**Background**

Makers and dealers of small timber cranes for forestry trailers need a hydraulic timber grab that they can hang under their own crane and rotator. It loads logs and poles from the ground, stacks them between a trailer's stakes and picks single poles out of a pile. It works outdoors all year, in bark, mud and rain, and is greased by the driver. We expect to build 300 a year.

**Goals**

- Size class 0.2 m², measured with the jaw tips touching.
- Rated load 2,000 kg.
- At 250 bar, 7 kN at both tips at once, from touching to 700 mm apart.
- Opening between the tips of at least 1,050 mm.
- Closes from fully open in 2 s or less at 30 l/min.
- Both jaws move together and centre the load.
- Grips a single pole of 60 mm.
- Keeps its grip if a hose bursts.

**Constraints**

- At most 180 kg without the rotator.
- With the jaws closed, at most 950 mm long, 320 mm wide and 750 mm high, coupling included.
- Hangs on the rotator's 59 mm shaft by a 20 mm cross pin. The shaft ends 45 mm under that pin in two G3/8 oil ports, 32 mm apart.
- The coupling must unbolt from the grab on six M16 bolts on a 173 mm circle, for customers with flanged rotators.
- The crane supplies oil at up to 250 bar and 10 to 60 l/min. There is no electricity.
- Hoses must lie out of the logs' way.
- The maker cuts, bends, machines, welds and paints steel, and has regular suppliers for castings, forgings, heat treatment, plating, rubber and plastic parts, and hydraulics.

**Design reasoning**

**What the logs and the crane ask for**

Three cases size the grab. In an even grip both tips press equally. With 2,000 kg hanging in closed jaws, each jaw carries 9.8 kN about 260 mm from its pivot. The worst case is a stump or stake that holds one jaw alone, so that the whole cylinder force goes through it.

The single pole means that the jaws must pass each other, not just meet. Closed, they leave a pocket under the frame that traps a pole of about 40 mm.

**One cylinder, lying down**

An upright cylinder over the jaws is the obvious layout. The stroke needs about 500 mm between its pins when retracted. With 285 mm of jaw below the pivots and about 80 mm of coupling above, that makes 865 mm, and the limit is 750. So the cylinder lies across the frame.

Two cylinders, one per jaw, would need 50 mm bores (49 kN each). They use the same oil as one of 70 mm, double the seals and pipes, and still need a link to keep the jaws together. I take one cylinder. It pushes a 138 mm lever on one jaw, and a link between two 86 mm cranks turns the other jaw the opposite way. The pivots are 520 mm apart.

An opening of 1,050 mm takes about 105° of swing. I use 112°, which opens about 1,200 mm.

**Bore, stroke and closing time**

With the tips 700 mm apart, the cylinder's line passes 106 mm from the pivot. The tips lie 666 and 638 mm from their pivots.

- A 63 mm bore pushes 78 kN: 78 × 0.106 / (0.666 + 0.638) = 6.3 kN. Too little.
- A 70 mm bore pushes 96 kN and gives 7.8 kN there, and about 10 kN where the tips meet.
- An 80 mm bore would need 2.3 s to close. Too slow.

At 30 l/min the 70 mm piston runs at 130 mm/s and covers its 225 mm in 1.7 s. The stroke is 230 mm, so about 2 mm remains at each end. Two 40 mm stop plates inside the frame meet the tines at both ends of travel, and as drawn the piston stays clear of its gland and base. Whether welding tolerances leave those 2 mm is still to be worked out.

The rod is 40 mm. As a strut over the full 725 mm between pins it would buckle at about 490 kN, five times the push. The barrel, 70 by 85 mm, sees 25 × 70 / 15 = 117 MPa, and 175 where the port's flat leaves 5 mm.

**Two tines and a box between them**

One tine on each side, set side by side, would twist the frame at every grip. Two tines against two would add about 20 kg, which could take the grab past its mass limit. So the wide jaw has two 30 mm tines with a 66 mm gap, and a 55 mm narrow jaw passes between them with 5.5 mm to spare on each side.

The tines are plasma-cut from 450 HB wear plate and run on past the pivot as lever and crank, so no arms are welded on. The narrow jaw is a box: two 10 mm wear-steel cheeks, two rolled strips and a 35 mm tip block. The strips sit 6 mm behind the cheeks' edges, which shield the welds from bark and stones.

**When the narrow jaw alone is held**

Near closed, the cylinder works on a 92.5 mm arm and the link on 41.4 mm, so the link carries 96 × 92.5 / 41.4 = 215 kN. It is one piece of 32 mm wear plate, eyes included. At its narrow ends the stress is 215,000 / (32 × 32) = 210 MPa. Link and cylinder together load the wide jaw's pivot with 310 kN.

That sets the pins. The main pins are 45 mm in 42CrMo4, induction-hardened and ground. The bushes are short and sit close to the walls, which keeps the lever small: 155 kN × 29.5 mm / 8,950 mm³ = 511 MPa, where a quenched and tempered core yields at about 650. The link bushes see 215,000 / (45 × 30) = 159 MPa, against 250 MPa allowed at rest. The cylinder's own pins carry only 96 kN and are 35 mm.

**A frame folded from plate**

At 300 a year a cast frame would need patterns for a shape that plate gives directly. Two 12 mm S355 walls stand 176 mm apart and step in by 24 mm each toward the nose, to hold the cylinder's eye closely. One bent band forms the top, nose and chin. A 20 mm belly plate passes between link and cylinder and ties the walls together at the stops.

At each jaw pivot a boss inside and a pad outside thicken the wall from 12 to 28 mm. The bores are reamed in line after welding, since welding would pull finished bores out of line. The inner bosses are faced in the same frame, so each jaw floats 1 mm without loose shims.

**Oil and hoses**

A double overcentre valve sits on the barrel. Steel pipes join it to both ends of the cylinder, so a burst hose can't release the load. Its reliefs yield at 280 bar if a jaw is knocked. A regulator lets in at most 30 l/min for opening, whatever the pump gives.

From the rotator shaft's ports, two DN10 hoses hang in loops beside the barrel, between the walls. The barrel rocks only about 4° each way, and the loops roll with it. Windows in the walls admit a spanner to the couplings and leave room for two of the six flange bolts.

Valve, hoses, fittings, seals, bushes, nipples and fasteners are bought.

**Building it and servicing it**

1. The frame is welded upside down on its hood, reamed, faced and painted. The coupling is bolted on while the inside is empty.
2. The tested cylinder, with valve and hoses, goes in from the sloping end, and the nose pin follows.
3. The jaws are joined by their link on the bench, because the frame blocks the link pins when the jaws are closed. They are lifted in together and the main pins fitted.
4. The rod is pinned last. The hoses are joined to the rotator on the crane.

For service, the link's lower pin comes out with the jaws open, and the upper one once the narrow jaw is let down. Grease goes in through the pin ends, the link's eyes and the cylinder base.

**Check against the brief**

- Size class: met as a class; about 0.19 m² below the frame with the tips touching, which rounds to 0.2.
- Rated load: the closed jaws need 48 kN from the cylinder, or 125 bar, and the cross pin, which carries the grab too, shears at 34 MPa. Proof load to be tested.
- Tip force: 7.8 to 10 kN over the stated range, before friction. What pins and seals take of the 0.8 kN to spare must be worked out, then measured. Wide open it falls to about 3 kN.
- Opening: met, about 1,200 mm.
- Closing time: met, 1.7 s.
- Jaws together: met by the link, which keeps the tips centred within about 12 mm until they touch.
- Single pole: met, down to about 40 mm.
- Burst hose: provided for by the valve; to be tested.
- Mass: estimated at 156 to 171 kg with the 12 mm walls; to be weighed.
- Envelope: met; about 822 mm long, 279 wide over the pins and 659 high.
- Shaft, ports and bolt circle: met; 60 mm bore, 20.5 mm cross hole, adapters 45 mm below it and 32 apart, six M16 on 173 mm.
- Oil supply: pressure met, as the weakest fitting is rated 315 bar. At 60 l/min the closing oil runs at 20 m/s through 8 mm ways, so losses and heating are to be tested.
- Hoses out of the logs' way: met by their place between the walls; wear of the loops to be tested.
- Mud and rain: eight grease nipples reach every bush; rust and wear to be tested.

The weak spots are at the nose. The chin is notched for the narrow jaw, and the two horns that remain bend with every grip. With 10 mm walls that would be an estimated 150 MPa each way, and the seam between nose boss and wall would see an estimated range of 165 MPa. If the nose gives way, the cylinder loses its hold and the logs drop. So the walls are 12 mm, which costs about 6 kg. The seam then sees about 165 × 10 / 12 = 138 MPa, and the stiffer walls take some of the bending off the horns. Walls of 15 mm would cost about 15 kg and could leave nothing of the 180. At 138 MPa a seam of fatigue class 71 lasts about 2,000,000 × (71 / 138)³ = 270,000 full grips. The brief names no life, so the buyer has yet to say how many are needed; for more, the walls need doublers at the nose. The horns must be worked out anew with 12 mm walls. Horns and seams still need a fatigue test before series production.

design.py (build123d, millimetres) builds the pieces and their assembly, and ends with product, the parts list, where each made piece names the folder of its shop programs. Its other words: bodies: what moves as one, the first standing still; joins: how the copies of a body hold; joints: a tree, each at 0 in the pose drawn; holds_by: the pair that keeps a setting, or hand, or load; stops: copies that meet at the end of a range; loops: pins that close a linkage; cables: drawn only; order: each copy with the way it comes from, and how far; show: about six seconds of the product at work; stands: false if it is held, hung or bolted down; mounted: what a wall, door or bench holds; slack: loose by nature, but captive; part_of: the larger machine; carries: the load of its use; yearly: how many are made in a year; spec: the ratings, loads, sizes and flows of such a product; drives: what moves each axis; tools: tool points with their payload. Part 1 of 3:

FILE: design.py
"""Hydraulic timber grab of the 0.2 m2 class: one cylinder, a timing link, a wide jaw of two tines and a narrow box jaw.

x runs along the pins, y from the nose to the sloping end, z up. Points of the side view are (y, z) from midway between the jaw pivots.
"""

import math

from build123d import *


# ---------------------------------------------------------------- axes
PIVOT_Y = 260
NOSE_PIN = (-340, 190)
LEVER, LEVER_ANGLE = 138, 33
CRANK, UPPER_ANGLE = 86, 129
LOWER_ANGLE = 198  # the wide jaw's crank
SWING = 112  # from closed to open

# ---------------------------------------------------------------- frame
PLATE, WALL, THICK_PLATE = 10, 12, 20  # the walls are thicker for the sake of the seams at the nose
K_FACTOR, K_ROLLED = 0.43, 0.5  # where the neutral line lies in a bend
INNER = 88  # half the room between the walls
OUTER = INNER + WALL
TOP, BOTTOM = 295, -96
SLOPE_Y, CORNER_Y, CORNER_R, LOBE_R = 113, 184, 6, 50
CREASE_Y, CREASE_ANGLE, CREASE_R, JOGGLE = -100, 16, 25, 24  # the walls step in toward the nose by two straight bends
WINDOW_Z, WINDOW_R, WINDOW_TOP_Y, WINDOW_TOP_R, WINDOW_LINTEL = 142, 50, 26, 14, 4
HOOD_END, HOOD_R, NOSE_Y, CHIN_Z = 108, 23, -393, 152
HOOD_SLOPE, CHIN_SLOPE, CHIN_LENGTH = 12.5, 38, 132
HOOD_HALF, NOSE_HALF, HOOD_TAPER, CHIN_HALF, CHIN_TAPER = 106, 83, 135, 103, 70
SLOT_HALF, SLOT_START, SLOT_DROP, SLOT_R = 33, 46, 11, 8
NOTCH_HALF, NOTCH_DEPTH = 56, 85
NOTCH_R = 40  # the chin's horns stiffen the walls' joggle and bend at their roots with every grip
RIB_Y, RIB_SNIPE, REAR_RIB = 93, 12, 42
FRONT_RIB = 22  # the valve rocks under it
BELLY_Z, BELLY_SLOPE, BELLY_FROM, BELLY_TO = 48, 13, -15, 115  # between link and cylinder
STOP_T, STOP_FROM, STOP_SEAT, STOP_FACE, STOP_RELIEF = 40, -5, 85, 36, 6  # stop plates, welded flat on the walls and reaching in to the tines
PAD_R, PAD_ROUND = 46, 5
PAD_UPPER, PAD_LOWER, PAD_WAIST = (32, 73, 25), (58, -46, 24), (88, 17, -36)
POST_AT, POST_D, POST_BORE, POST_LENGTH = (17, 48), 24, 12, 26
BOSS_D, BOSS_FROM, FLAG_SEAT = 60, 32, OUTER - JOGGLE
BOSS_NECK = 14  # clears the cylinder's base; behind it a wide foot is welded to the wall, and to the hood above and in front
BOSS_BEVEL = 6  # the foot's seam to the wall runs all round in this groove, flush where the hood lies
PIVOT_BOSS_D, PIVOT_BOSS_T, PIVOT_BOSS_LEAD = 70, 6, 2  # faced to the jaws' width in the welded frame
MOUTH, SMALL_MOUTH = 1, 0.5  # chamfers that lead pins and pegs in
SLIP = 0.4  # a laser-cut hole over the piece that is welded into it

# ---------------------------------------------------------------- adapter: six M16 on PCD 173, socket for a 59 mm rotator shaft
BOLT_CIRCLE, BOLTS, BOLT_HOLE = 173, 6, 17.5
FLANGE_D, FLANGE_T = 215, 15
COLLAR_D, COLLAR_T, FLANGE_BEVEL = 116, 8, 8  # the flange hangs on the hub's collar and is welded in a groove from above
HUB_D, HUB_HEIGHT, HUB_FLARE, HUB_EDGE = 88, 64, 8, 1.5
HUB_BORE, SHAFT_END, SHAFT_PORT_X = 60, 45, 16  # the shaft ends so far under the cross pin, in two G3/8 ports
SLING_D, SLING_TOP = 16, 435
CROSS_D, CROSS_Z, CROSS_HOLE, CROSS_EDGE = 20, 35, 20.5, 1.5
CROSS_TIP, CROSS_LENGTH, CROSS_R, CROSS_BEND, CROSS_HANDLE = -57, 97, 50, 22, 48
LINCH_D, LINCH_AT, LINCH_HOLE, LINCH_TILT = 4.5, 8, 5, 45

# ---------------------------------------------------------------- jaws; circles are (y, z, radius) from the jaw's pivot, hollow where the radius is negative
TINE_T, TINE_GAP, TINE_ROUND = 30, 66, 4
TINE_TIP, TINE_BACK, TINE_FACE = (-654, -124, 10), (-360, 75, 360), (-430, 95, -282)
TINE_NECK, TINE_EAR_R = (129, 19, -14), 42
TINE_HEEL, TINE_THROAT, TINE_CRANK_R = (-10, 25, 122), (-292, 12, -150), 40
BRACE_AT, BRACE_ANGLE, BRACE_LENGTH = 76, -45, 90
SPACER_D = 60
BOX_GAP = 35  # between the narrow jaw's cheeks
BOX_STEP = 6  # strips and tip block lie so far behind the cheeks' edges, which shield their fillets
CHEEK_TIP, CHEEK_BACK, CHEEK_EAR_R, CHEEK_HUB_R = (626, -124, 10), (338, 70, 346), 48, 58
CHEEK_FACE, CHEEK_THROAT = (420, 95, -277), (148, -12, -70)
BACK_START, BACK_END, FACE_END = 42, -50, -68  # where the strips begin and end: along the flank, and angles on their arcs
DRAIN_D, DRAIN_ANGLES = 12, (-90, BACK_END - 3)  # in the back strip, where the box is lowest with the jaws closed and open
DOUBLER_R, DOUBLER_TAIL_R, AXLE_BOLT, AXLE_ANGLE = 40, 19, 51, 268
TUBE_HOLE = 70
TUBE_D = TUBE_HOLE - SLIP / 2
JAW_FLOAT, LINK_FLOAT = 1, 2.5  # of a jaw between its faced bosses, and of the link, as rolled, between its welded spacers
LINK_EYE_D, LINK_T, LINK_NIPPLE_ANGLE = 78, 32, 250
LINK_RECESS = 6  # sinks the nipples clear of the pivot tubes
LINK_END, LINK_MIDDLE, LINK_BLEND = 30, 42, 25  # low at its ends, where it passes the pivot tubes

# ---------------------------------------------------------------- pins: bores H7, pins f7
MAIN_D, LINK_D, PIN_D = 45, 45, 35  # the link takes up to 215 kN when the narrow jaw alone is held, and the wide jaw's main pin 310
FIT, PRESS = 0.05, 0.065  # play of the pins and interference of the bushes
MAIN_BUSH, LINK_BUSH, PIN_BUSH = (MAIN_D, 50, 30), (LINK_D, 50, 30), (PIN_D, 39, 30)  # wrapped bushes, ISO 3547; short, so that they load the pins close to the walls
THRUST_D, THRUST_T = 58, 2.5  # the main bushes' flanges
KEEPER_T, KEEPER_R, KEEPER_TAIL_R = 6, 37, 20
HEAD_D, HEAD_T, CROWN_D, CROWN_T = 48, 7, 32, 6
END_FLOAT, MAIN_THREAD, NUT_D, NUT_PITCH, NUT_RELIEF = 1.5, 37, 24, 3, (19.6, 6)
PIN_WASHER_D, PIN_WASHER_T = 66, NUT_RELIEF[1]  # it covers the thread's relief
FLAG_T, FLAG_BEVEL = 8, 5  # a flag is welded to its pin in the pin's bevel
FLAG_R, FLAG_TAIL_R, FLAG_BOLT, FLAG_HOLE = 28, 15, 62, 11
NOSE_FLAG_ANGLE, ROD_FLAG_ANGLE = 28, 250
CRANK_FLAG_R, LOWER_FLAG_ANGLE = 32, 318  # clears the wall's lobe, so that the pin can be drawn
SCREW_D, SCREW_PITCH = 10, 1.5
LINK_HEAD_D, LINK_HEAD_T, LINK_WASHER_D, LINK_WASHER_T = 50, 6, 52, 4
AXLE_SLOT, AXLE_PLAY, AXLE_FLOAT, AXLE_END = 7, 0.2, 1, 6  # slot for the axle keeper; the pin floats each way, which takes up the plates' tolerance and the paint
RECESS_D, RECESS_DEPTH = 18, 12
NIPPLE_D, NIPPLE_PITCH, NIPPLE_TAP = 8, 1, 7.5  # M8 x 1, DIN 71412
GREASE_HOLE, GREASE_OVER, MAIN_GREASE_X = 4, 3, 42
JAW_PIN_TURN = -35  # every pin's cross hole lies where bending is least

# ---------------------------------------------------------------- cylinder; s runs along it from the nose pin, h stands up from its axis
BARREL_D, ROD_D = 85, 40
BORE, STROKE = 70, 230
BALL_S, EYE_WIDTH, FLAT_END, BASE_TOP = 6.5, 62, 34, 37
BARREL_S, SPIGOT = 76, 12
WELD_BEVEL, ROOT_FACE = 4, 1  # the butt welds go right down to the spigot or peg that backs them
NUT_ROOM_D, NUT_ROOM_DEPTH, BASE_WAY_H = 50, 35, 18
BASE_NIPPLE_S = -8  # its grease way opens into the ring between the eye's two bushes
DOME_S, DOME_R, DOME_FOOT_D, DOME_NECK_D, DOME_FACE = 26, 23, 40, 37, 17
DOME_PILOT_D, DOME_PILOT = 16, 3
PORT_H, PORT_D, PORT_PITCH, PORT_DRILL, PORT_DEPTH, WAY_D = 66, 16.66, 1.337, 15.25, 14, 8  # G3/8, ISO 228
SEAL_BORE, SEAL_WEB, SEAL_D, SEAL_T, SEAL_LIP = 17.3, 19.6, 23.8, 2, 0.3  # bonded seals for G3/8
PORT_S, PORT_SEAT, PORT_BOSS_D, PORT_BOSS_EDGE, BANJO_H = 368, 40, 28, 0.5, 24
GLAND_THREAD, GLAND_PITCH, GLAND_THREAD_LENGTH, GLAND_RELIEF = 76, 2, 20, 4
GLAND_INSIDE, GLAND_RIM, GLAND_NOSE_D, GLAND_NOSE = 59, 12, 62, 12
GLAND_RING, GLAND_RING_AT, GLAND_RING_ROOM, BACK_UP_T = (64, 4), 18, 5.4, 1.5
ROD_BAND, ROD_BAND_AT = (ROD_D, 43, 15), 10
ROD_SEAL, ROD_SEAL_AT, ROD_SEAL_GROOVE = (ROD_D, 50, 7), 44, 8
WIPER_D, WIPER_AT, WIPER_GROOVE, WIPER_MOUTH = 48, 64, 4, 44
SPANNER_CIRCLE, SPANNER_HOLES, SPANNER_D, SPANNER_DEPTH = 66, 4, 6, 6
PISTON_LENGTH, PISTON_BORE, PISTON_EDGE, GAP = 44, 28, 0.5, 0.4
PISTON_BAND, PISTON_BAND_AT, BAND_PLAY = (67, BORE, 9.6), 3, 0.2
PISTON_SEAL, EXPANDER, PISTON_GROOVE = (65, BORE, 4), (59, 3.5), 4.2
PISTON_RING, PISTON_RING_AT, PISTON_RING_GROOVE = (PISTON_BORE, 3), 30, (32.6, 4)
ROD_REACH, ROD_THREAD, ROD_PILOT_D, ROD_PILOT, ROD_BEVEL = 365, 40, 12, 4, 13
ROD_EYE_D, ROD_EYE_WIDTH, ROD_EYE_FLAT = 76, 64, 29  # the flat leaves a land all round the rod
VALVE_S, VALVE_SIZE, VALVE_PORT_X = 225, (128, 30, 60), 50
VALVE_SCREW_X, VALVE_HOLE = 31, 9  # the valve floats 1.5 each way on its M6 screws until the rod pipe is tight
SADDLE_HALF, SADDLE_FOOT = 40, 24
PIPE_D, PIPE_WALL, PIPE_STOP, BANJO_STOP = 12, 1.5, 11, 19  # 12L cutting-ring ends, ISO 8434-1
PIPE_END, PIPE_R, PIPE_BEND = 31, 24, 35  # the base pipe's straight ends and its bow
HOSE_D, HOSE_SAG = 17.2, (68, -92, 88)  # DN10, and the lowest point of its loop
HOSE_END_AT, ELBOW_REACH, ELBOW_RISE = 10.5, 38, 52
VALVE_HOSE_TURN, SHAFT_HOSE_TURN = 172, 18  # both ends of a hose point down beside the barrel
BAR, FLOW, PAYLOAD, TIP_FORCE = 250, 30, 2000, 7000  # bar, l/min, kg and N

LOW = (Align.CENTER, Align.CENTER, Align.MIN)
HIGH = (Align.CENTER, Align.CENTER, Align.MAX)


# ================================================================ geometry
def polar(length, angle, start=(0, 0)):
    return start[0] + length * math.cos(math.radians(angle)), start[1] + length * math.sin(math.radians(angle))


def bearing(a, b):
    return math.degrees(math.atan2(b[1] - a[1], b[0] - a[0]))


def flank(a, b):
    """The straight edge from circle a to circle b of an outline: its outward angle and its two ends."""
    angle = bearing(a, b) - math.degrees(math.acos((a[2] - b[2]) / math.dist(a[:2], b[:2])))
    return angle, polar(a[2], angle, a), polar(b[2], angle, b)


def belt(*circles):
    """An outline of arcs and tangents, anticlockwise round circles (x, y, radius); a radius of 0 is a corner."""
    flanks = [flank(a, b) for a, b in zip(circles, circles[1:] + circles[:1])]
    with BuildSketch() as outline:
        with BuildLine():
            for circle, before, after in zip(circles, flanks[-1:] + flanks[:-1], flanks):
                if circle[2]:
                    way = math.copysign(1, circle[2])
                    turn = way * (way * (after[0] - before[0]) % 360)
                    ThreePointArc(before[2], polar(circle[2], before[0] + turn / 2, circle), after[1])
                Line(after[1], after[2])
        make_face()
    return outline.sketch


def allowance(angle, radius, plate=PLATE):
    """The length of plate that a bend takes."""
    return math.radians(abs(angle)) * (radius + (K_FACTOR if radius <= 3 * plate else K_ROLLED) * plate)


def folded(blank, *bends, plate=PLATE):
    """A blank of plate, bent. Each bend: a point of its line, the heading square to it, the angle downward, the inside radius."""
    solids, place, rest = [], Location(), blank.faces()
    for at, heading, angle, radius in bends:
        line, half = Location((*at, 0), heading), allowance(angle, radius, plate) / 2
        centre = Vector(-half, 0, -radius if angle > 0 else plate + radius)
        hinge = Axis(centre, (0, angle, 0))
        local = blank.face().moved(line.inverse())

        def beside(x, keep):
            cut = Plane(line * Location((x, 0, 0), (0, 90, 0)))
            return [f for face in rest if (left := face.split(cut, keep)) for f in (left if isinstance(left, list) else left.faces())]

        def spans(share):
            x = half * (2 * share - 1)
            return sorted(sorted(v.Y for v in e.vertices()) for e in (local & Edge.make_line((x, -999), (x, 999))).edges())

        def section(span, share):
            corners = [(-half, span[0], 0), (-half, span[1], 0), (-half, span[1], plate), (-half, span[0], plate)]
            return Wire.make_polygon(corners).rotate(hinge, abs(angle) * share)

        solids += [Solid.extrude(face, (0, 0, plate)).moved(place) for face in beside(-half, Keep.BOTTOM)]
        for first, middle, last in zip(spans(0.001), spans(0.5), spans(0.999)):
            if math.dist(first, last) < 0.001:
                arc = Solid.revolve(Face(section(middle, 0)), abs(angle), hinge)
            else:
                arc = Solid.make_loft([section(spans(share)[0], share) for share in (0, 0.5, 1)])
            solids.append(arc.moved(place * line))
        rest = beside(half, Keep.TOP)
        place = place * line * Pos(centre) * Rot(0, angle, 0) * Pos(-half, 0, -centre.Z) * line.inverse()
    return solids + [Solid.extrude(face, (0, 0, plate)).moved(place) for face in rest]


def half_section(*points):
    """Half the section of a turned piece, from (diameter, z) points."""
    with BuildSketch(Plane.XZ) as section:
        Polygon(*[(d / 2, z) for d, z in points], align=None)
    return section.sketch


def ring_section(inside, outside, z, length):
    return half_section((inside, z), (outside, z), (outside, z + length), (inside, z + length))


def drilling(d, depth, thread=0, thread_depth=0):
    """A drilled hole with its point, down from z = 0, and its thread at the major diameter."""
    mouth = [(thread, 0), (thread, -thread_depth), (d, -thread_depth)] if thread else [(d, 0)]
    with BuildPart() as hole:
        revolve(half_section((0, 0), *mouth, (d, -depth), (0, -depth - d / 2 * math.tan(math.radians(20)))), Axis.Z)
    return hole.part


def rims(part, d):
    return part.edges().filter_by(GeomType.CIRCLE).filter_by(lambda e: abs(2 * e.radius - d) < 0.001)


WIDE_PIVOT, NARROW_PIVOT = (PIVOT_Y, 0), (-PIVOT_Y, 0)
LEVER_AT, LOWER_AT, UPPER_AT = polar(LEVER, LEVER_ANGLE), polar(CRANK, LOWER_ANGLE), polar(CRANK, UPPER_ANGLE)
ROD_PIN, LOWER_PIN, UPPER_PIN = polar(LEVER, LEVER_ANGLE, WIDE_PIVOT), polar(CRANK, LOWER_ANGLE, WIDE_PIVOT), polar(CRANK, UPPER_ANGLE, NARROW_PIVOT)
LINK_LENGTH, LINK_ANGLE = math.dist(UPPER_PIN, LOWER_PIN), bearing(UPPER_PIN, LOWER_PIN)
RAM_LENGTH, RAM_ANGLE = math.dist(NOSE_PIN, ROD_PIN), bearing(NOSE_PIN, ROD_PIN)
TRAVEL = RAM_LENGTH - math.dist(NOSE_PIN, polar(LEVER, LEVER_ANGLE + SWING, WIDE_PIVOT))
UNDER = TOP - PLATE
HANG = TINE_BACK[2] - TINE_BACK[1]  # the pivots above the closed jaws' underside
GRIP = (0, (BOTTOM + TINE_FACE[1] - math.sqrt(TINE_FACE[2]**2 - (PIVOT_Y + TINE_FACE[0])**2)) / 2)  # midway between the frame's underside and the closed jaws
PAD_FACE = OUTER + PLATE
TINE_FACE_X, STOP_X, CHEEK_X = TINE_GAP / 2 + TINE_T, INNER - STOP_T, BOX_GAP / 2
TUBE_LENGTH = 2 * (INNER - PIVOT_BOSS_T - THRUST_T) - JAW_FLOAT
DOUBLER_FACE = CHEEK_X + 2 * PLATE
BOSS_LENGTH, SPACER_LENGTH = FLAG_SEAT - WALL - BOSS_FROM, (TINE_GAP - LINK_T - LINK_FLOAT) / 2


# ================================================================ frame
def set_back(angle, radius=HOOD_R + PLATE):
    return radius * math.tan(math.radians(angle / 2))


HOOD_ANGLES = (HOOD_SLOPE, 90 - HOOD_SLOPE, 90 - CHIN_SLOPE)
BROW = (NOSE_Y, TOP + (NOSE_Y + HOOD_END) * math.tan(math.radians(HOOD_SLOPE)))
HOOD_SIDES = (2 * HOOD_END, math.dist((-HOOD_END, TOP), BROW), BROW[1] - CHIN_Z, CHIN_LENGTH)


def hood_stations():
    """Along the hood's blank: where each bend starts and ends, then the blank's end."""
    marks, backs = [-HOOD_END], [0, *map(set_back, HOOD_ANGLES), 0]
    for k, length in enumerate(HOOD_SIDES):
        marks.append(marks[-1] + length - backs[k] - backs[k + 1])
        if k < len(HOOD_ANGLES):
            marks.append(marks[-1] + allowance(HOOD_ANGLES[k], HOOD_R))
    return marks[1:]


STATIONS = hood_stations()
HOOD_BENDS = [(((STATIONS[2 * k] + STATIONS[2 * k + 1]) / 2, 0), 0, angle, HOOD_R) for k, angle in enumerate(HOOD_ANGLES)]
LEAN, CREASE_HALF, CREASE_AT, CREASE_HEADING = math.radians(CREASE_ANGLE), allowance(CREASE_ANGLE, CREASE_R, WALL) / 2, (CREASE_Y, UNDER), 180 - CHIN_SLOPE
RAMP = (JOGGLE - (2 * CREASE_R + WALL) * (1 - math.cos(LEAN))) / math.sin(LEAN)  # the flat between a wall's two bends
WALL_BENDS = [(polar(ahead, CREASE_HEADING, CREASE_AT), CREASE_HEADING, way * CREASE_ANGLE, CREASE_R) for ahead, way in ((0, 1), (RAMP + 2 * CREASE_HALF, -1))]
NOSE_BOLT = polar(FLAG_BOLT, NOSE_FLAG_ANGLE, NOSE_PIN)
BOSS_FOOT_D = round(2 * (math.dist(NOSE_PIN, BROW) * math.sin(math.radians(bearing(NOSE_PIN, BROW) - HOOD_SLOPE)) - PLATE), 1)  # it lies against the hood


def blank_hood():
    edge = [(-HOOD_END, HOOD_HALF), (STATIONS[1], HOOD_HALF), (STATIONS[1] + HOOD_TAPER, NOSE_HALF), (STATIONS[-1] - CHIN_TAPER, NOSE_HALF), (STATIONS[-1], CHIN_HALF)]
    slot_from, slot_to = STATIONS[1] + SLOT_START, STATIONS[3] + SLOT_DROP
    with BuildSketch() as blank:
        Polygon(*[(x, -y) for x, y in edge], *edge[::-1], align=None)
        with Locations(((slot_from + slot_to) / 2, 0)):
            RectangleRounded(slot_to - slot_from, 2 * SLOT_HALF, SLOT_R, mode=Mode.SUBTRACT)  # for the cylinder's port
        with Locations((STATIONS[-1], 0)):
            RectangleRounded(2 * NOTCH_DEPTH, 2 * NOTCH_HALF, NOTCH_R, mode=Mode.SUBTRACT)  # for the narrow jaw's ears
        Circle((COLLAR_D + SLIP) / 2, mode=Mode.SUBTRACT)
        with PolarLocations(BOLT_CIRCLE / 2, BOLTS, 90):
            Circle(BOLT_HOLE / 2, mode=Mode.SUBTRACT)
    return blank.sketch


def make_hood():
    with BuildPart() as hood:
        add(folded(blank_hood(), *HOOD_BENDS))
    return hood.part


def unfolded(point):
    """Where a point of the side view, on a wall's outer face ahead of the crease, lies in its blank."""
    ahead = math.dist(CREASE_AT, point) * math.cos(math.radians(bearing(CREASE_AT, point) - CREASE_HEADING))
    on_ramp = (ahead + CREASE_HALF - (CREASE_R + WALL) * math.sin(LEAN)) / math.cos(LEAN)
    beyond = RAMP * (1 - math.cos(LEAN)) + 4 * CREASE_HALF - (2 * CREASE_R + WALL) * math.sin(LEAN)
    return polar(CREASE_HALF + on_ramp - ahead if on_ramp < RAMP else beyond, CREASE_HEADING, point)


def blank_wall():
    shoulder, neck, temple = [polar(PLATE, 270 + HOOD_SLOPE, polar(along, 180 + HOOD_SLOPE, (-HOOD_END, TOP))) for along in (2 * PLATE, HOOD_TAPER - 2 * PLATE, HOOD_TAPER + 2 * PLATE)]
    bend_y = NOSE_Y + PLATE + HOOD_R
    brow, jowl = (bend_y, BROW[1] - set_back(HOOD_ANGLES[1])), (bend_y, CHIN_Z + set_back(HOOD_ANGLES[2]))
    chin = polar(CHIN_LENGTH, -CHIN_SLOPE, (NOSE_Y, CHIN_Z))
    nose = [(shoulder, 0), (neck, 0), (temple, 0), (brow, HOOD_R), (jowl, HOOD_R), (polar(PLATE, 90 - CHIN_SLOPE, chin), 0), (chin, 0)]
    horn_z = UNDER - WINDOW_TOP_R - WINDOW_LINTEL
    outline = belt((CORNER_Y, BOTTOM + CORNER_R, CORNER_R), (*WIDE_PIVOT, LOBE_R), (SLOPE_Y, UNDER, 0), (CREASE_Y + 12, UNDER, 0),
                   *[(*unfolded(at), r) for at, r in nose], (*NARROW_PIVOT, LOBE_R), (-CORNER_Y, BOTTOM + CORNER_R, CORNER_R))
    with BuildSketch() as blank:
        add(outline)
        add(belt((0, WINDOW_Z, WINDOW_R), (WINDOW_TOP_Y, horn_z, WINDOW_TOP_R), (-WINDOW_TOP_Y, horn_z, WINDOW_TOP_R)), mode=Mode.SUBTRACT)
        with Locations((0, UNDER)):
            Rectangle(2 * WINDOW_TOP_Y + WINDOW_TOP_R, 2 * WINDOW_TOP_R, mode=Mode.SUBTRACT)  # open for the flange bolt's head
    return blank.sketch


def make_wall(hand):
    with BuildPart() as wall:
        add(folded(blank_wall(), *WALL_BENDS, plate=WALL))
        with Locations(WIDE_PIVOT, NARROW_PIVOT):
            Hole(MAIN_D / 2)
        with Locations(NOSE_PIN):
            Hole(PIN_D / 2)
        with Locations(NOSE_BOLT):
            Hole(SCREW_D / 2)  # M10
        chamfer(rims(wall, PIN_D).group_by(Axis.Z)[-1], MOUTH)
        if hand < 0:
            mirror(about=Plane.XY, mode=Mode.REPLACE)
    return wall.part


def make_right_wall():
    return make_wall(1)


def make_left_wall():
    return make_wall(-1)


def make_rib(depth):
    with BuildPart() as rib:
        with BuildSketch() as blank:
            Rectangle(2 * INNER, depth, align=(Align.CENTER, Align.MAX))
            chamfer(blank.vertices().group_by(Axis.Y)[-1], RIB_SNIPE)  # clears the seams of hood and wall
        extrude(amount=PLATE)
    return rib.part


def make_rear_rib():
    return make_rib(REAR_RIB)


def make_front_rib():
    return make_rib(FRONT_RIB)


def make_belly_plate():
    with BuildPart() as plate:
        with BuildSketch():
            Rectangle(BELLY_TO - BELLY_FROM, 2 * INNER, align=(Align.MIN, Align.CENTER))
            with Locations(*[(STOP_SEAT - BELLY_FROM, way * INNER) for way in (1, -1)]):
                Rectangle(BELLY_TO, 2 * STOP_T + SLIP, align=(Align.MIN, Align.CENTER), mode=Mode.SUBTRACT)  # for the stop plates' horns
        extrude(amount=THICK_PLATE)
    return plate.part


def on_belly(along, up):
    return polar(up, 90 - BELLY_SLOPE, polar(along, -BELLY_SLOPE, (0, BELLY_Z)))


def on_wide_jaw(point, opened=0):
    return polar(math.hypot(*point), bearing((0, 0), point) + opened, WIDE_PIVOT)


TINE_EAR, TINE_CRANK = (*LEVER_AT, TINE_EAR_R), (*LOWER_AT, TINE_CRANK_R)


def make_stop_plate():
    """Its foot meets the tine's throat when the jaws are closed, its horn the lever's flank when they are open."""
    angle, _, throat = flank(TINE_CRANK, TINE_THROAT)
    foot = [on_wide_jaw(throat), on_wide_jaw(polar(STOP_FACE, angle - 90, throat))]
    angle, ear, _ = flank(TINE_EAR, TINE_CRANK)
    horn = [on_wide_jaw(polar(way * STOP_FACE / 2, angle + 90, ear), SWING) for way in (1, -1)]
    seat = on_belly(STOP_SEAT, -THICK_PLATE / 2)
    with BuildPart() as plate:
        with BuildSketch():
            Polygon(*foot, *horn, on_belly(STOP_SEAT, THICK_PLATE), seat, on_belly(STOP_FROM, -THICK_PLATE / 2), on_belly(STOP_FROM, -THICK_PLATE), align=None)
            with Locations(seat):
                Circle(STOP_RELIEF, mode=Mode.SUBTRACT)  # clears the belly plate's edge
        extrude(amount=STOP_T)
    return plate.part


def blank_pad(hand):
    with BuildSketch() as blank:
        add(belt((0, 0, PAD_R), PAD_LOWER, PAD_WAIST, PAD_UPPER))
        with Locations(POST_AT):
            Circle((POST_D + SLIP) / 2, mode=Mode.SUBTRACT)
        if hand < 0:
            mirror(about=Plane.YZ, mode=Mode.REPLACE)
    return blank.sketch


def make_pad(hand):
    with BuildPart() as pad:
        extrude(blank_pad(hand), PLATE, dir=(0, 0, 1))
        fillet(pad.faces().sort_by(Axis.Z)[-1].outer_wire().edges(), PAD_ROUND)
        Hole(MAIN_D / 2)
        chamfer(rims(pad, MAIN_D).group_by(Axis.Z)[-1], MOUTH)
    return pad.part


def make_left_pad():
    return make_pad(1)


def make_right_pad():
    return make_pad(-1)


def make_sleeve(outside, bore, length, edge=1, mouth=MOUTH):
    with BuildPart() as sleeve:
        Cylinder(outside / 2, length, align=LOW)
        Hole(bore / 2)
        chamfer(rims(sleeve, outside), edge)
        if mouth:
            chamfer(rims(sleeve, bore), mouth)
    return sleeve.part


def make_keeper_post():
    return make_sleeve(POST_D, POST_BORE, POST_LENGTH)


def make_nose_boss():
    with BuildPart() as boss:
        Cylinder(BOSS_D / 2, BOSS_NECK, align=LOW)
        with Locations((0, 0, BOSS_NECK)):
            Cylinder(BOSS_FOOT_D / 2, BOSS_LENGTH - BOSS_NECK, align=LOW)
        Hole(PIN_D / 2)
        chamfer(rims(boss, BOSS_FOOT_D).sort_by(Axis.Z)[-1], BOSS_BEVEL)
        chamfer([rims(boss, d).sort_by(Axis.Z)[0] for d in (BOSS_D, BOSS_FOOT_D)] + list(rims(boss, PIN_D)), MOUTH)
    return boss.part


def make_pivot_boss():
    with BuildPart() as boss:
        Cylinder(PIVOT_BOSS_D / 2, PIVOT_BOSS_T, align=LOW)
        Hole(MAIN_D / 2)
        chamfer(rims(boss, PIVOT_BOSS_D).sort_by(Axis.Z)[-1], PIVOT_BOSS_LEAD)  # leads the jaw in
        chamfer(rims(boss, MAIN_D).sort_by(Axis.Z)[-1], MOUTH)
    return boss.part


# ================================================================ adapter
HUB_SEAT_D, HUB_BOTTOM = HUB_D + 2 * HUB_FLARE, -FLANGE_T - COLLAR_T
HUB_FOOT_D = HUB_SEAT_D - 0.1
HUB_OUTSIDE = [(HUB_D, HUB_HEIGHT), (HUB_D, HUB_FLARE), (HUB_FOOT_D, 0), (HUB_FOOT_D, -FLANGE_T), (COLLAR_D, -FLANGE_T), (COLLAR_D, HUB_BOTTOM)]


def make_flange():
    with BuildPart() as flange:
        Cylinder(FLANGE_D / 2, FLANGE_T, align=LOW)
        Hole(HUB_SEAT_D / 2)
        chamfer([rims(flange, FLANGE_D).sort_by(Axis.Z)[-1], rims(flange, HUB_SEAT_D).sort_by(Axis.Z)[0]], MOUTH)
        chamfer(rims(flange, HUB_SEAT_D).sort_by(Axis.Z)[-1], FLANGE_BEVEL)
        with PolarLocations(BOLT_CIRCLE / 2, BOLTS):
            Hole(BOLT_HOLE / 2)
    return flange.part


def make_hub():
    with BuildPart() as hub:
        revolve(half_section((HUB_BORE, HUB_BOTTOM), (HUB_BORE, HUB_HEIGHT), *HUB_OUTSIDE), Axis.Z)
        chamfer(hub.edges().group_by(Axis.Z)[0] + hub.edges().group_by(Axis.Z)[-1], HUB_EDGE)
        with Locations(Plane.XZ.shift_origin((0, 0, CROSS_Z))):
            Hole(CROSS_HOLE / 2)
    return hub.part


def make_cross_pin():
    with BuildPart() as pin:
        with BuildLine(Plane.YZ) as path:
            shank = Line((0, 0), (CROSS_LENGTH, 0))
            bend = JernArc((CROSS_LENGTH, 0), (1, 0), CROSS_R, -CROSS_BEND)
            end = polar(CROSS_R, 90 - CROSS_BEND, (CROSS_LENGTH, -CROSS_R))
            Line(end, polar(CROSS_HANDLE, -CROSS_BEND, end))
        with BuildSketch(Plane.XZ):
            Circle(CROSS_D / 2)
        sweep(path=path.wire())
        chamfer(pin.faces().filter_by(GeomType.PLANE).edges(), CROSS_EDGE)
        with Locations(Location((0, LINCH_AT, 0), (0, -LINCH_TILT, 0))):
            Hole(LINCH_HOLE / 2)
    return pin.part


# ================================================================ jaws
TINE_BORES = [(LEVER_AT, PIN_D), (LOWER_AT, LINK_D)]
TINE_TAPS = [polar(FLAG_BOLT, ROD_FLAG_ANGLE, LEVER_AT), polar(FLAG_BOLT, LOWER_FLAG_ANGLE, LOWER_AT)]


def blank_tine():
    return belt(TINE_TIP, TINE_BACK, TINE_HEEL, TINE_NECK, TINE_EAR, TINE_CRANK, TINE_THROAT, TINE_FACE)


def make_tine():
    with BuildPart() as tine:
        extrude(blank_tine(), TINE_T, dir=(0, 0, 1))
        fillet(tine.faces().filter_by(Plane.XY).edges(), TINE_ROUND)
        Hole(TUBE_HOLE / 2)
        for at, d in TINE_BORES:
            with Locations(at):
                Hole(d / 2)
            chamfer(rims(tine, d), MOUTH)
        with Locations(*TINE_TAPS):
            Hole(SCREW_D / 2)
    return tine.part


def make_brace():
    with BuildPart() as brace:
        with BuildSketch():
            Rectangle(BRACE_LENGTH, TINE_GAP)
        extrude(amount=PLATE)
    return brace.part


def make_link_spacer():
    return make_sleeve(SPACER_D, LINK_D, SPACER_LENGTH)


CHEEK_HUB, CHEEK_TAP = (0, 0, CHEEK_HUB_R), polar(AXLE_BOLT, AXLE_ANGLE, UPPER_AT)


def blank_cheek():
    return belt((*UPPER_AT, CHEEK_EAR_R), CHEEK_HUB, CHEEK_BACK, CHEEK_TIP, CHEEK_FACE, CHEEK_THROAT, CHEEK_HUB)


def make_cheek():
    with BuildPart() as cheek:
        extrude(blank_cheek(), PLATE, dir=(0, 0, 1))
        Hole((TUBE_D + SLIP) / 2)
        with Locations(UPPER_AT):
            Hole(LINK_D / 2)
        chamfer(rims(cheek, LINK_D), MOUTH)
        with Locations(CHEEK_TAP):
            Hole(SCREW_D / 2)
    return cheek.part


def blank_doubler():
    return belt((0, 0, DOUBLER_R), (AXLE_BOLT, 0, DOUBLER_TAIL_R))


def make_ear_doubler():
    with BuildPart() as doubler:
        extrude(blank_doubler(), PLATE, dir=(0, 0, 1))
        Hole(LINK_D / 2)
        chamfer(rims(doubler, LINK_D).group_by(Axis.Z)[-1], MOUTH)
        with Locations((AXLE_BOLT, 0)):
            Hole(SCREW_D / 2)
    return doubler.part


BOX_HUB, BOX_BACK, BOX_TIP, BOX_FACE, BOX_THROAT = [(y, z, r - BOX_STEP) for y, z, r in (CHEEK_HUB, CHEEK_BACK, CHEEK_TIP, CHEEK_FACE, CHEEK_THROAT)]
BACK_FLANK, FACE_FLANK = flank(BOX_HUB, BOX_BACK), flank(BOX_FACE, BOX_THROAT)
BACK_STRIP = (math.dist(*BACK_FLANK[1:]) - BACK_START, BACK_END - BACK_FLANK[0], BOX_BACK[2] - PLATE)  # straight length, rolled angle, inside radius
FACE_STRIP = (math.dist(*FACE_FLANK[1:]), (FACE_END - FACE_FLANK[0] - 180) % 360, -BOX_FACE[2])
BACK_DRAINS = [angle - BACK_FLANK[0] for angle in DRAIN_ANGLES]  # from the start of the roll


def make_strip(straight, angle, radius, drains=()):
    with BuildPart() as strip:
        with BuildSketch(Plane.YZ):
            Rectangle(BOX_GAP, PLATE, align=(Align.CENTER, Align.MIN))
        section = strip.pending_faces[0]
        extrude(amount=-straight)
        revolve(section, Axis((0, 0, -radius), (0, 1, 0)), angle)
        for turn in drains:
            with Locations(Location((0, 0, -radius), (0, turn, 0)) * Pos(0, 0, radius + PLATE)):
                Hole(DRAIN_D / 2, 2 * PLATE)
    return strip.part


def make_back_strip():
    return make_strip(*BACK_STRIP, BACK_DRAINS)


def make_face_strip():
    return make_strip(*FACE_STRIP)


def make_tip_block():
    back = [polar(BOX_BACK[2] + step, BACK_END, BOX_BACK) for step in (-PLATE, PLATE)]
    face = [polar(step - BOX_FACE[2], FACE_END, BOX_FACE) for step in (-PLATE, PLATE)]
    beyond = CHEEK_TIP[0] + 2 * CHEEK_TIP[2]
    with BuildPart() as block:
        with BuildSketch():
            add(belt(BOX_HUB, BOX_BACK, BOX_TIP, BOX_FACE, BOX_THROAT))
            Polygon(*back, (beyond, back[1][1]), (beyond, 0), *face, align=None, mode=Mode.INTERSECT)
        extrude(amount=BOX_GAP, dir=(0, 0, 1))
    return block.part


def make_pivot_tube():
    with BuildPart() as tube:
        Cylinder(TUBE_D / 2, TUBE_LENGTH)
        Hole(MAIN_BUSH[1] / 2)
        chamfer(rims(tube, TUBE_D) + rims(tube, MAIN_BUSH[1]), MOUTH)
    return tube.part


LINK_EYES, LINK_SPOT = [(-LINK_LENGTH / 2, 0), (LINK_LENGTH / 2, 0)], LINK_EYE_D / 2 - LINK_RECESS


def blank_link():
    edge = [(-LINK_LENGTH / 2, LINK_END / 2), (0, LINK_MIDDLE / 2), (LINK_LENGTH / 2, LINK_END / 2)]
    with BuildSketch() as blank:
        Polygon(*[(x, -y) for x, y in edge], *edge[::-1], align=None)
        with Locations(*LINK_EYES):
            Circle(LINK_EYE_D / 2)
        fillet([v for v in blank.vertices() if v.X and LINK_END < 2 * abs(v.Y) < LINK_MIDDLE], LINK_BLEND)
    return blank.sketch


def make_link_bar():
    with BuildPart() as bar:
        extrude(blank_link(), LINK_T, dir=(0, 0, 1))
        with Locations(*LINK_EYES):
            Hole(LINK_BUSH[1] / 2)
        chamfer(rims(bar, LINK_BUSH[1]), MOUTH)
        for at, turn in zip(LINK_EYES, (LINK_NIPPLE_ANGLE, LINK_NIPPLE_ANGLE + 180)):
            with Locations(Plane((*polar(LINK_SPOT, turn, at), LINK_T / 2), z_dir=(*polar(1, turn), 0))):
                Cylinder(RECESS_D / 2, PLATE, align=LOW, mode=Mode.SUBTRACT)
                add(drilling(NIPPLE_D - NIPPLE_PITCH, LINK_SPOT - LINK_D / 2, NIPPLE_D, NIPPLE_TAP), mode=Mode.SUBTRACT)
    return bar.part


# ================================================================ pins
MAIN_SEAT = PAD_FACE + KEEPER_T
MAIN_SHANK = MAIN_SEAT + PAD_FACE + END_FLOAT
MAIN_GREASE, NOSE_GREASE, JAW_GREASE = MAIN_SEAT - MAIN_GREASE_X, FLAG_SEAT + FLAG_T, TINE_FACE_X + FLAG_T  # how far down each pin its grease comes out
NOSE_PIN_LENGTH, JAW_PIN_LENGTH = 2 * FLAG_SEAT + FLAG_T, 2 * TINE_FACE_X + FLAG_T + 2
LINK_PIN_GRIP = 2 * DOUBLER_FACE + LINK_WASHER_T + AXLE_FLOAT
LINK_PIN_LENGTH = LINK_PIN_GRIP + FLAG_T + AXLE_END
LEAD_IN = (3, 1)  # length and depth of the pins' points
UNDERCUT = (3, 0.5)  # for the grinding wheel


def grease_way(depth):
    """The nipple's recess at z = 0, the way down the pin and its cross hole."""
    with BuildPart() as way:
        Cylinder(RECESS_D / 2, RECESS_DEPTH, align=HIGH)
        with Locations((0, 0, -RECESS_DEPTH)):
            add(drilling(NIPPLE_D - NIPPLE_PITCH, depth - RECESS_DEPTH + GREASE_OVER, NIPPLE_D, NIPPLE_TAP))
        with Locations(Plane.XZ.shift_origin((0, 0, -depth))):
            Cylinder(GREASE_HOLE / 2, MAIN_D, align=HIGH)
    return way.part


def shank(d, length):
    """A ground shank down from a head at z = 0, with undercut and point."""
    d -= FIT
    neck = d - 2 * UNDERCUT[1]
    return [(d - 2 * LEAD_IN[1], -length), (d, LEAD_IN[0] - length), (d, -UNDERCUT[0]), (neck, -UNDERCUT[0]), (neck, 0)]


def nut_end(shoulder, length):
    """An M24 thread down from a shoulder, with its relief."""
    return [(0, shoulder - length), (NUT_D - 4, shoulder - length), (NUT_D, shoulder - length + 2), (NUT_D, shoulder - NUT_RELIEF[1]), (NUT_RELIEF[0], shoulder - NUT_RELIEF[1]), (NUT_RELIEF[0], shoulder)]


MAIN_HEAD = [(HEAD_D, 0), (HEAD_D, HEAD_T - 3), (HEAD_D - 6, HEAD_T), (CROWN_D, HEAD_T), (CROWN_D, HEAD_T + CROWN_T - 2), (CROWN_D - 4, HEAD_T + CROWN_T)]


def make_main_pin():
    with BuildPart() as pin:
        revolve(half_section(*nut_end(-MAIN_SHANK, MAIN_THREAD), *shank(MAIN_D, MAIN_SHANK), *MAIN_HEAD, (0, HEAD_T + CROWN_T)), Axis.Z)
        with Locations((0, 0, HEAD_T + CROWN_T)):
            add(grease_way(MAIN_GREASE + HEAD_T + CROWN_T), mode=Mode.SUBTRACT)
    return pin.part


def make_flag_pin(d, length, middle):
    with BuildPart() as pin:
        Cylinder((d - FIT) / 2, length, align=HIGH)
        chamfer(pin.edges().sort_by(Axis.Z)[-1], FLAG_BEVEL)
        chamfer(pin.edges().sort_by(Axis.Z)[0], *LEAD_IN, reference=pin.faces().filter_by(GeomType.CYLINDER)[0])
        add(grease_way(middle), mode=Mode.SUBTRACT)
    return pin.part


def make_nose_pin():
    return make_flag_pin(PIN_D, NOSE_PIN_LENGTH, NOSE_GREASE)


def make_jaw_pin():
    return make_flag_pin(PIN_D, JAW_PIN_LENGTH, JAW_GREASE)


def make_crank_pin():
    return make_flag_pin(LINK_D, JAW_PIN_LENGTH, JAW_GREASE)


AXLE_FLAT = LINK_D / 2 - AXLE_SLOT
LINK_HEAD = [(LINK_HEAD_D, 0), (LINK_HEAD_D, LINK_HEAD_T - 1), (LINK_HEAD_D - 2, LINK_HEAD_T)]


def make_link_pin():
    with BuildPart() as pin:
        revolve(half_section((0, -LINK_PIN_LENGTH), *shank(LINK_D, LINK_PIN_LENGTH), *LINK_HEAD, (0, LINK_HEAD_T)), Axis.Z)
        with Locations((AXLE_FLAT, 0, -LINK_PIN_GRIP - FLAG_T / 2)):
            Box(LINK_D, LINK_D, FLAG_T + 2 * AXLE_FLOAT, align=(Align.MIN, Align.CENTER, Align.CENTER), mode=Mode.SUBTRACT)
    return pin.part


def make_teardrop(radius, tail, apart, bore, hole, thickness):
    with BuildPart() as plate:
        extrude(belt((0, 0, radius), (apart, 0, tail)), thickness, dir=(0, 0, 1))
        Hole(bore / 2)
        with Locations((apart, 0)):
            Hole(hole / 2)
    return plate.part


def make_keeper():
    return make_teardrop(KEEPER_R, KEEPER_TAIL_R, math.hypot(*POST_AT), MAIN_D + SLIP / 2, POST_D + 1, KEEPER_T)


def make_flag():
    return make_teardrop(FLAG_R, FLAG_TAIL_R, FLAG_BOLT, PIN_D + SLIP / 2, FLAG_HOLE, FLAG_T)


def make_crank_flag():
    return make_teardrop(CRANK_FLAG_R, FLAG_TAIL_R, FLAG_BOLT, LINK_D + SLIP / 2, FLAG_HOLE, FLAG_T)


def make_axle_keeper():
    corner = AXLE_FLAT + AXLE_PLAY + 3
    with BuildPart() as keeper:
        extrude(belt((corner, FLAG_R, 3), (corner, -FLAG_R, 3), (AXLE_BOLT, 0, FLAG_TAIL_R)), FLAG_T, dir=(0, 0, 1))
        with Locations((AXLE_BOLT, 0)):
            Hole(FLAG_HOLE / 2)
    return keeper.part


def make_washer(outside, bore, thickness):
    with BuildPart() as washer:
        Cylinder(outside / 2, thickness, align=LOW)
        Hole(bore / 2)
    return washer.part


def make_pin_washer():
    return make_washer(PIN_WASHER_D, NUT_D + 0.5, PIN_WASHER_T)


def make_link_washer():
    return make_washer(LINK_WASHER_D, LINK_D + 0.5, LINK_WASHER_T)


# ================================================================ cylinder: z is s, y is h
BARREL_LENGTH = SPIGOT + PISTON_LENGTH + STROKE + GLAND_INSIDE
BASE_END, BARREL_END = BARREL_S + SPIGOT, BARREL_S + BARREL_LENGTH
GLAND_S, SHOULDER_S = BARREL_END - GLAND_INSIDE, RAM_LENGTH - ROD_REACH
SPIGOT_D, BEVEL_D = BORE - 0.1, BORE + 2 * ROOT_FACE
GLAND_CORE = GLAND_THREAD - 1.1 * GLAND_PITCH
DOME_SEAT_END, DOME_SOCKET, ROD_SOCKET = DOME_S + DOME_R + 3, DOME_PILOT + 1, ROD_PILOT + 0.5
BASE_WAY_LENGTH, BASE_NIPPLE_DEPTH = BASE_END - NUT_ROOM_DEPTH - DOME_S - 1, BASE_TOP - 14
PORT_DRILL_DEPTH, PORT_FLAT = PORT_DEPTH + 6, PORT_BOSS_D + 2
VALVE_FOOT = PORT_H - VALVE_SIZE[1] / 2
PORT_BOSS_LENGTH = PORT_H - BANJO_H / 2 - SEAL_T - PORT_SEAT


def upright(h, s):
    return Plane((0, h, s), x_dir=(1, 0, 0), z_dir=(0, 1, 0))


def make_cylinder_base():
    with BuildPart() as base:
        revolve(half_section((0, BALL_S), (BARREL_D, BALL_S), (BARREL_D, BARREL_S - WELD_BEVEL), (BEVEL_D, BARREL_S), (SPIGOT_D, BARREL_S), (SPIGOT_D, BASE_END - 1), (SPIGOT_D - 2, BASE_END), (0, BASE_END)), Axis.Z)
        with Locations((0, 0, BALL_S)):
            Sphere(BARREL_D / 2, arc_size2=0, align=HIGH)
        with Locations((0, 0, BASE_END)):
            Cylinder(NUT_ROOM_D / 2, NUT_ROOM_DEPTH, align=HIGH, mode=Mode.SUBTRACT)
        with Locations(*[(way * (EYE_WIDTH + BARREL_D) / 2, 0, FLAT_END) for way in (1, -1)], (0, BASE_TOP + BARREL_D / 2, DOME_SEAT_END)):
            Box(BARREL_D, BARREL_D, 2 * BARREL_D, align=HIGH, mode=Mode.SUBTRACT)  # the eye's two flats and the dome's seat
        with Locations(Plane.YZ.offset(EYE_WIDTH / 2), Plane.ZY.offset(EYE_WIDTH / 2)):
            CounterSinkHole(PIN_BUSH[1] / 2, PIN_BUSH[1] / 2 + MOUTH, EYE_WIDTH / 2 + 1, 90)
        with Locations(upright(BASE_TOP, DOME_S)):
            Cylinder(DOME_PILOT_D / 2, DOME_SOCKET, align=HIGH, mode=Mode.SUBTRACT)
            add(drilling(WAY_D, BASE_TOP - BASE_WAY_H), mode=Mode.SUBTRACT)
        chamfer(rims(base, DOME_PILOT_D).group_by(Axis.Y)[-1], SMALL_MOUTH)
        with Locations((0, BASE_WAY_H, BASE_END - NUT_ROOM_DEPTH)):
            add(drilling(WAY_D, BASE_WAY_LENGTH), mode=Mode.SUBTRACT)
        with Locations(upright(BASE_TOP, BASE_NIPPLE_S)):
            add(drilling(NIPPLE_D - NIPPLE_PITCH, BASE_NIPPLE_DEPTH, NIPPLE_D, NIPPLE_TAP), mode=Mode.SUBTRACT)
    return base.part


DOME_H, DOME_PEG_D = PORT_H - BASE_TOP, DOME_PILOT_D - 0.1
DOME_FOOT = [(DOME_FOOT_D, 4), (DOME_NECK_D, 10)]
DOME_NECK_H = DOME_H - math.sqrt(DOME_R**2 - DOME_NECK_D**2 / 4)


def make_port_dome():
    with BuildPart() as dome:
        with BuildSketch(Plane.XZ):
            with BuildLine():
                Polyline((0, DOME_H + DOME_R), (0, -DOME_PILOT), (DOME_PEG_D / 2, -DOME_PILOT), (DOME_PEG_D / 2, 0), (DOME_FOOT_D / 2, 0), *[(d / 2, z) for d, z in DOME_FOOT], (DOME_NECK_D / 2, DOME_NECK_H))
                ThreePointArc((DOME_NECK_D / 2, DOME_NECK_H), (DOME_R, DOME_H), (0, DOME_H + DOME_R))
            make_face()
        revolve(axis=Axis.Z)
        with Locations(Plane((0, 0, -DOME_PILOT), z_dir=(0, 0, -1))):
            add(drilling(WAY_D, DOME_PILOT + DOME_H), mode=Mode.SUBTRACT)
        with Locations(Plane((DOME_FACE, 0, DOME_H), x_dir=(0, 1, 0), z_dir=(1, 0, 0))):
            Box(2 * DOME_R, 2 * DOME_FACE, DOME_R, align=LOW, mode=Mode.SUBTRACT)
            add(drilling(PORT_DRILL, PORT_DRILL_DEPTH, PORT_D, PORT_DEPTH), mode=Mode.SUBTRACT)
    return dome.part


BARREL_THREAD_AT = BARREL_LENGTH - GLAND_THREAD_LENGTH
BARREL_CONE_AT = BARREL_THREAD_AT - GLAND_RELIEF
BARREL_CONE, BARREL_RELIEF_D = 5, GLAND_THREAD + 0.4  # the cone leads the seals in


def make_barrel():
    with BuildPart() as barrel:
        revolve(half_section((BORE, 0), (BEVEL_D, 0), (BARREL_D, WELD_BEVEL), (BARREL_D, BARREL_LENGTH - 1), (BARREL_D - 2, BARREL_LENGTH), (GLAND_THREAD, BARREL_LENGTH), (GLAND_THREAD, BARREL_THREAD_AT),
                             (BARREL_RELIEF_D, BARREL_THREAD_AT), (BARREL_RELIEF_D, BARREL_CONE_AT), (GLAND_CORE, BARREL_CONE_AT), (BORE, BARREL_CONE_AT - BARREL_CONE)), Axis.Z)
        with Locations(upright(PORT_SEAT, PORT_S - BARREL_S)):
            Box(BARREL_D, PORT_FLAT, PLATE, align=LOW, mode=Mode.SUBTRACT)
            Hole(WAY_D / 2, PLATE)
    return barrel.part


def make_port_boss():
    return make_sleeve(PORT_BOSS_D, PORT_D, PORT_BOSS_LENGTH, PORT_BOSS_EDGE, 0)


SADDLE_TAP = (5, 16, 6, 12)  # M6


def blank_saddle():
    with BuildSketch() as blank:
        with Locations((0, SADDLE_FOOT)):
            Rectangle(2 * SADDLE_HALF, VALVE_FOOT - SADDLE_FOOT, align=(Align.CENTER, Align.MIN))
        Circle(BARREL_D / 2, mode=Mode.SUBTRACT)
    return blank.sketch

def make_valve_saddle():
    with BuildPart() as saddle:
        extrude(blank_saddle(), THICK_PLATE, dir=(0, 0, 1))
        with Locations(upright(VALVE_FOOT, THICK_PLATE / 2)):
            with GridLocations(2 * VALVE_SCREW_X, 0, 2, 1):
                add(drilling(*SADDLE_TAP), mode=Mode.SUBTRACT)
    return saddle.part


GLAND_LENGTH, GLAND_BORE = GLAND_INSIDE + GLAND_RIM, ROD_D + GAP
GLAND_THREAD_AT, GLAND_RELIEF_AT, GLAND_RELIEF_D = GLAND_INSIDE - GLAND_THREAD_LENGTH, GLAND_INSIDE - GLAND_RELIEF, GLAND_THREAD - 1.6 * GLAND_PITCH
GLAND_OUTSIDE = [(GLAND_NOSE_D, 0), (GLAND_NOSE_D, GLAND_NOSE), (SPIGOT_D - 2, GLAND_NOSE), (SPIGOT_D, GLAND_NOSE + 2), (SPIGOT_D, GLAND_THREAD_AT), (GLAND_THREAD - 3, GLAND_THREAD_AT), (GLAND_THREAD, GLAND_THREAD_AT + 1.5),
                 (GLAND_THREAD, GLAND_INSIDE), (BARREL_D, GLAND_INSIDE), (BARREL_D, GLAND_LENGTH - 1.5), (BARREL_D - 3, GLAND_LENGTH)]
GLAND_GROOVES = [(GLAND_RING[0], GLAND_RING_AT, GLAND_RING_ROOM + BACK_UP_T), (GLAND_RELIEF_D, GLAND_RELIEF_AT, GLAND_RELIEF)]  # diameter, start, width
GLAND_INNER_GROOVES = [(ROD_BAND[1], ROD_BAND_AT, ROD_BAND[2] + BAND_PLAY), (ROD_SEAL[1], ROD_SEAL_AT, ROD_SEAL_GROOVE), (WIPER_D, WIPER_AT, WIPER_GROOVE)]


def make_gland():
    with BuildPart() as gland:
        revolve(half_section((GLAND_BORE, 0), *GLAND_OUTSIDE, (WIPER_MOUTH, GLAND_LENGTH), (WIPER_MOUTH, WIPER_AT), (GLAND_BORE, WIPER_AT)), Axis.Z)
        for d, z, width in GLAND_GROOVES:
            revolve(ring_section(d, BARREL_D, z, width), Axis.Z, mode=Mode.SUBTRACT)
        for d, z, width in GLAND_INNER_GROOVES:
            revolve(ring_section(ROD_D, d, z, width), Axis.Z, mode=Mode.SUBTRACT)
        with Locations((0, 0, GLAND_LENGTH)):
            with PolarLocations(SPANNER_CIRCLE / 2, SPANNER_HOLES):
                add(drilling(SPANNER_D, SPANNER_DEPTH), mode=Mode.SUBTRACT)  # for a pin spanner
    return gland.part


PISTON_D, BAND_GROOVE = BORE - GAP, PISTON_BAND[2] + BAND_PLAY
PISTON_GROOVES = [(PISTON_BAND[0], PISTON_BAND_AT, BAND_GROOVE), (EXPANDER[0], (PISTON_LENGTH - PISTON_GROOVE) / 2, PISTON_GROOVE), (PISTON_BAND[0], PISTON_LENGTH - PISTON_BAND_AT - BAND_GROOVE, BAND_GROOVE)]


def make_piston():
    with BuildPart() as piston:
        add(make_sleeve(PISTON_D, PISTON_BORE, PISTON_LENGTH, PISTON_EDGE, PISTON_EDGE))
        for d, z, width in PISTON_GROOVES:
            revolve(ring_section(d, BORE, z, width), Axis.Z, mode=Mode.SUBTRACT)
        revolve(ring_section(0, PISTON_RING_GROOVE[0], PISTON_RING_AT, PISTON_RING_GROOVE[1]), Axis.Z, mode=Mode.SUBTRACT)
    return piston.part


# The thread's relief lies inside the piston, so that the nut stands on whole thread.
ROD_LENGTH, ROD_NECK, ROD_NECK_D, ROD_PEG_D = ROD_REACH - ROD_EYE_FLAT, PISTON_LENGTH - NUT_RELIEF[1], PISTON_BORE - FIT, ROD_PILOT_D - 0.1
ROD_GROUND_D = ROD_D - FIT
ROD_INNER_END = [(ROD_NECK_D - 2, -ROD_NECK), (ROD_NECK_D, 3 - ROD_NECK), (ROD_NECK_D, 0), (ROD_GROUND_D - 3, 0), (ROD_GROUND_D, 4)]  # with lead-ins for the seals
ROD_OUTER_END = [(ROD_GROUND_D, ROD_LENGTH - ROD_BEVEL), (ROD_PILOT_D + 2 * ROOT_FACE, ROD_LENGTH), (ROD_PEG_D, ROD_LENGTH), (ROD_PEG_D, ROD_LENGTH + ROD_PILOT)]


def make_rod():
    with BuildPart() as rod:
        revolve(half_section(*nut_end(-ROD_NECK, ROD_THREAD), *ROD_INNER_END, *ROD_OUTER_END, (0, ROD_LENGTH + ROD_PILOT)), Axis.Z)
    return rod.part


def make_rod_eye():
    with BuildPart() as eye:
        add(make_sleeve(ROD_EYE_D, PIN_BUSH[1], ROD_EYE_WIDTH).moved(Pos(0, 0, -ROD_EYE_WIDTH / 2)))
        with Locations(Plane.YZ.offset(ROD_EYE_FLAT)):
            Box(ROD_EYE_D, ROD_EYE_D, PLATE, align=LOW, mode=Mode.SUBTRACT)
            Cylinder(ROD_PILOT_D / 2, ROD_SOCKET, align=HIGH, mode=Mode.SUBTRACT)
        chamfer(rims(eye, ROD_PILOT_D).group_by(Axis.X)[-1], SMALL_MOUTH)
    return eye.part


BASE_PIPE_S, ROD_PIPE_S = DOME_S + DOME_FACE + SEAL_T + PIPE_STOP, VALVE_S + VALVE_SIZE[2] + SEAL_T + PIPE_STOP
BASE_PIPE_LENGTH, ROD_PIPE_LENGTH = VALVE_S - SEAL_T - PIPE_STOP - BASE_PIPE_S, PORT_S - BANJO_STOP - ROD_PIPE_S


def make_base_pipe():
    """Bowed to one side by three bends, which take up what welding leaves between dome and valve."""
    corner = PIPE_END + set_back(PIPE_BEND, PIPE_R)
    bow = (BASE_PIPE_LENGTH / 2 - corner) * math.tan(math.radians(PIPE_BEND))
    with BuildPart() as pipe:
        with BuildLine(Plane.XZ) as path:
            FilletPolyline((0, 0), (0, corner), (bow, BASE_PIPE_LENGTH / 2), (0, BASE_PIPE_LENGTH - corner), (0, BASE_PIPE_LENGTH), radius=PIPE_R)
        with BuildSketch():
            Circle(PIPE_D / 2)
            Circle(PIPE_D / 2 - PIPE_WALL, mode=Mode.SUBTRACT)
        sweep(path=path.wire())
    return pipe.part


def make_rod_pipe():
    return make_washer(PIPE_D, PIPE_D - 2 * PIPE_WALL, ROD_PIPE_LENGTH)


# ================================================================ bought parts
def hexagon(flats, z, height):
    """A hexagon with its corners turned off."""
    edge = 0.062 * flats
    with BuildPart() as body:
        with BuildSketch(Plane.XY.offset(z)):
            RegularPolygon(flats / 2, 6, major_radius=False)
        extrude(amount=height)
        revolve(half_section((0, z), (0.98 * flats, z), (1.16 * flats, z + edge), (1.16 * flats, z + height - edge), (0.98 * flats, z + height), (0, z + height)), Axis.Z, mode=Mode.INTERSECT)
    return body.part


def make_hex_bolt(d, length, flats, head):
    with BuildPart() as bolt:
        Cylinder(d / 2, length, align=HIGH)
        chamfer(bolt.edges().sort_by(Axis.Z)[0], 0.6)
        add(hexagon(flats, 0, head))
    return bolt.part


def make_cap_screw(d, length, head, key):
    with BuildPart() as screw:
        Cylinder(d / 2, length, align=HIGH)
        chamfer(screw.edges().sort_by(Axis.Z)[0], 0.6)
        Cylinder(head / 2, d, align=LOW)
        chamfer(screw.edges().sort_by(Axis.Z)[-1], d / 11)
        with BuildSketch(Plane.XY.offset(d)):
            RegularPolygon(key / 2, 6, major_radius=False)
        extrude(amount=-0.55 * d, mode=Mode.SUBTRACT)
    return screw.part


FLANGE_NUT, BIG_NUT = (16, 24, 12.9, 19.1), (NUT_D, 36, 20.2, 27.1)  # ISO 7040: thread, flats, height of the hexagon and of the whole


def make_lock_nut(d, flats, height, whole):
    with BuildPart() as nut:
        add(hexagon(flats, 0, height))
        with Locations((0, 0, height)):
            Cone(0.47 * flats, 0.4 * flats, whole - height, align=LOW)
        Hole(d / 2)
    return nut.part
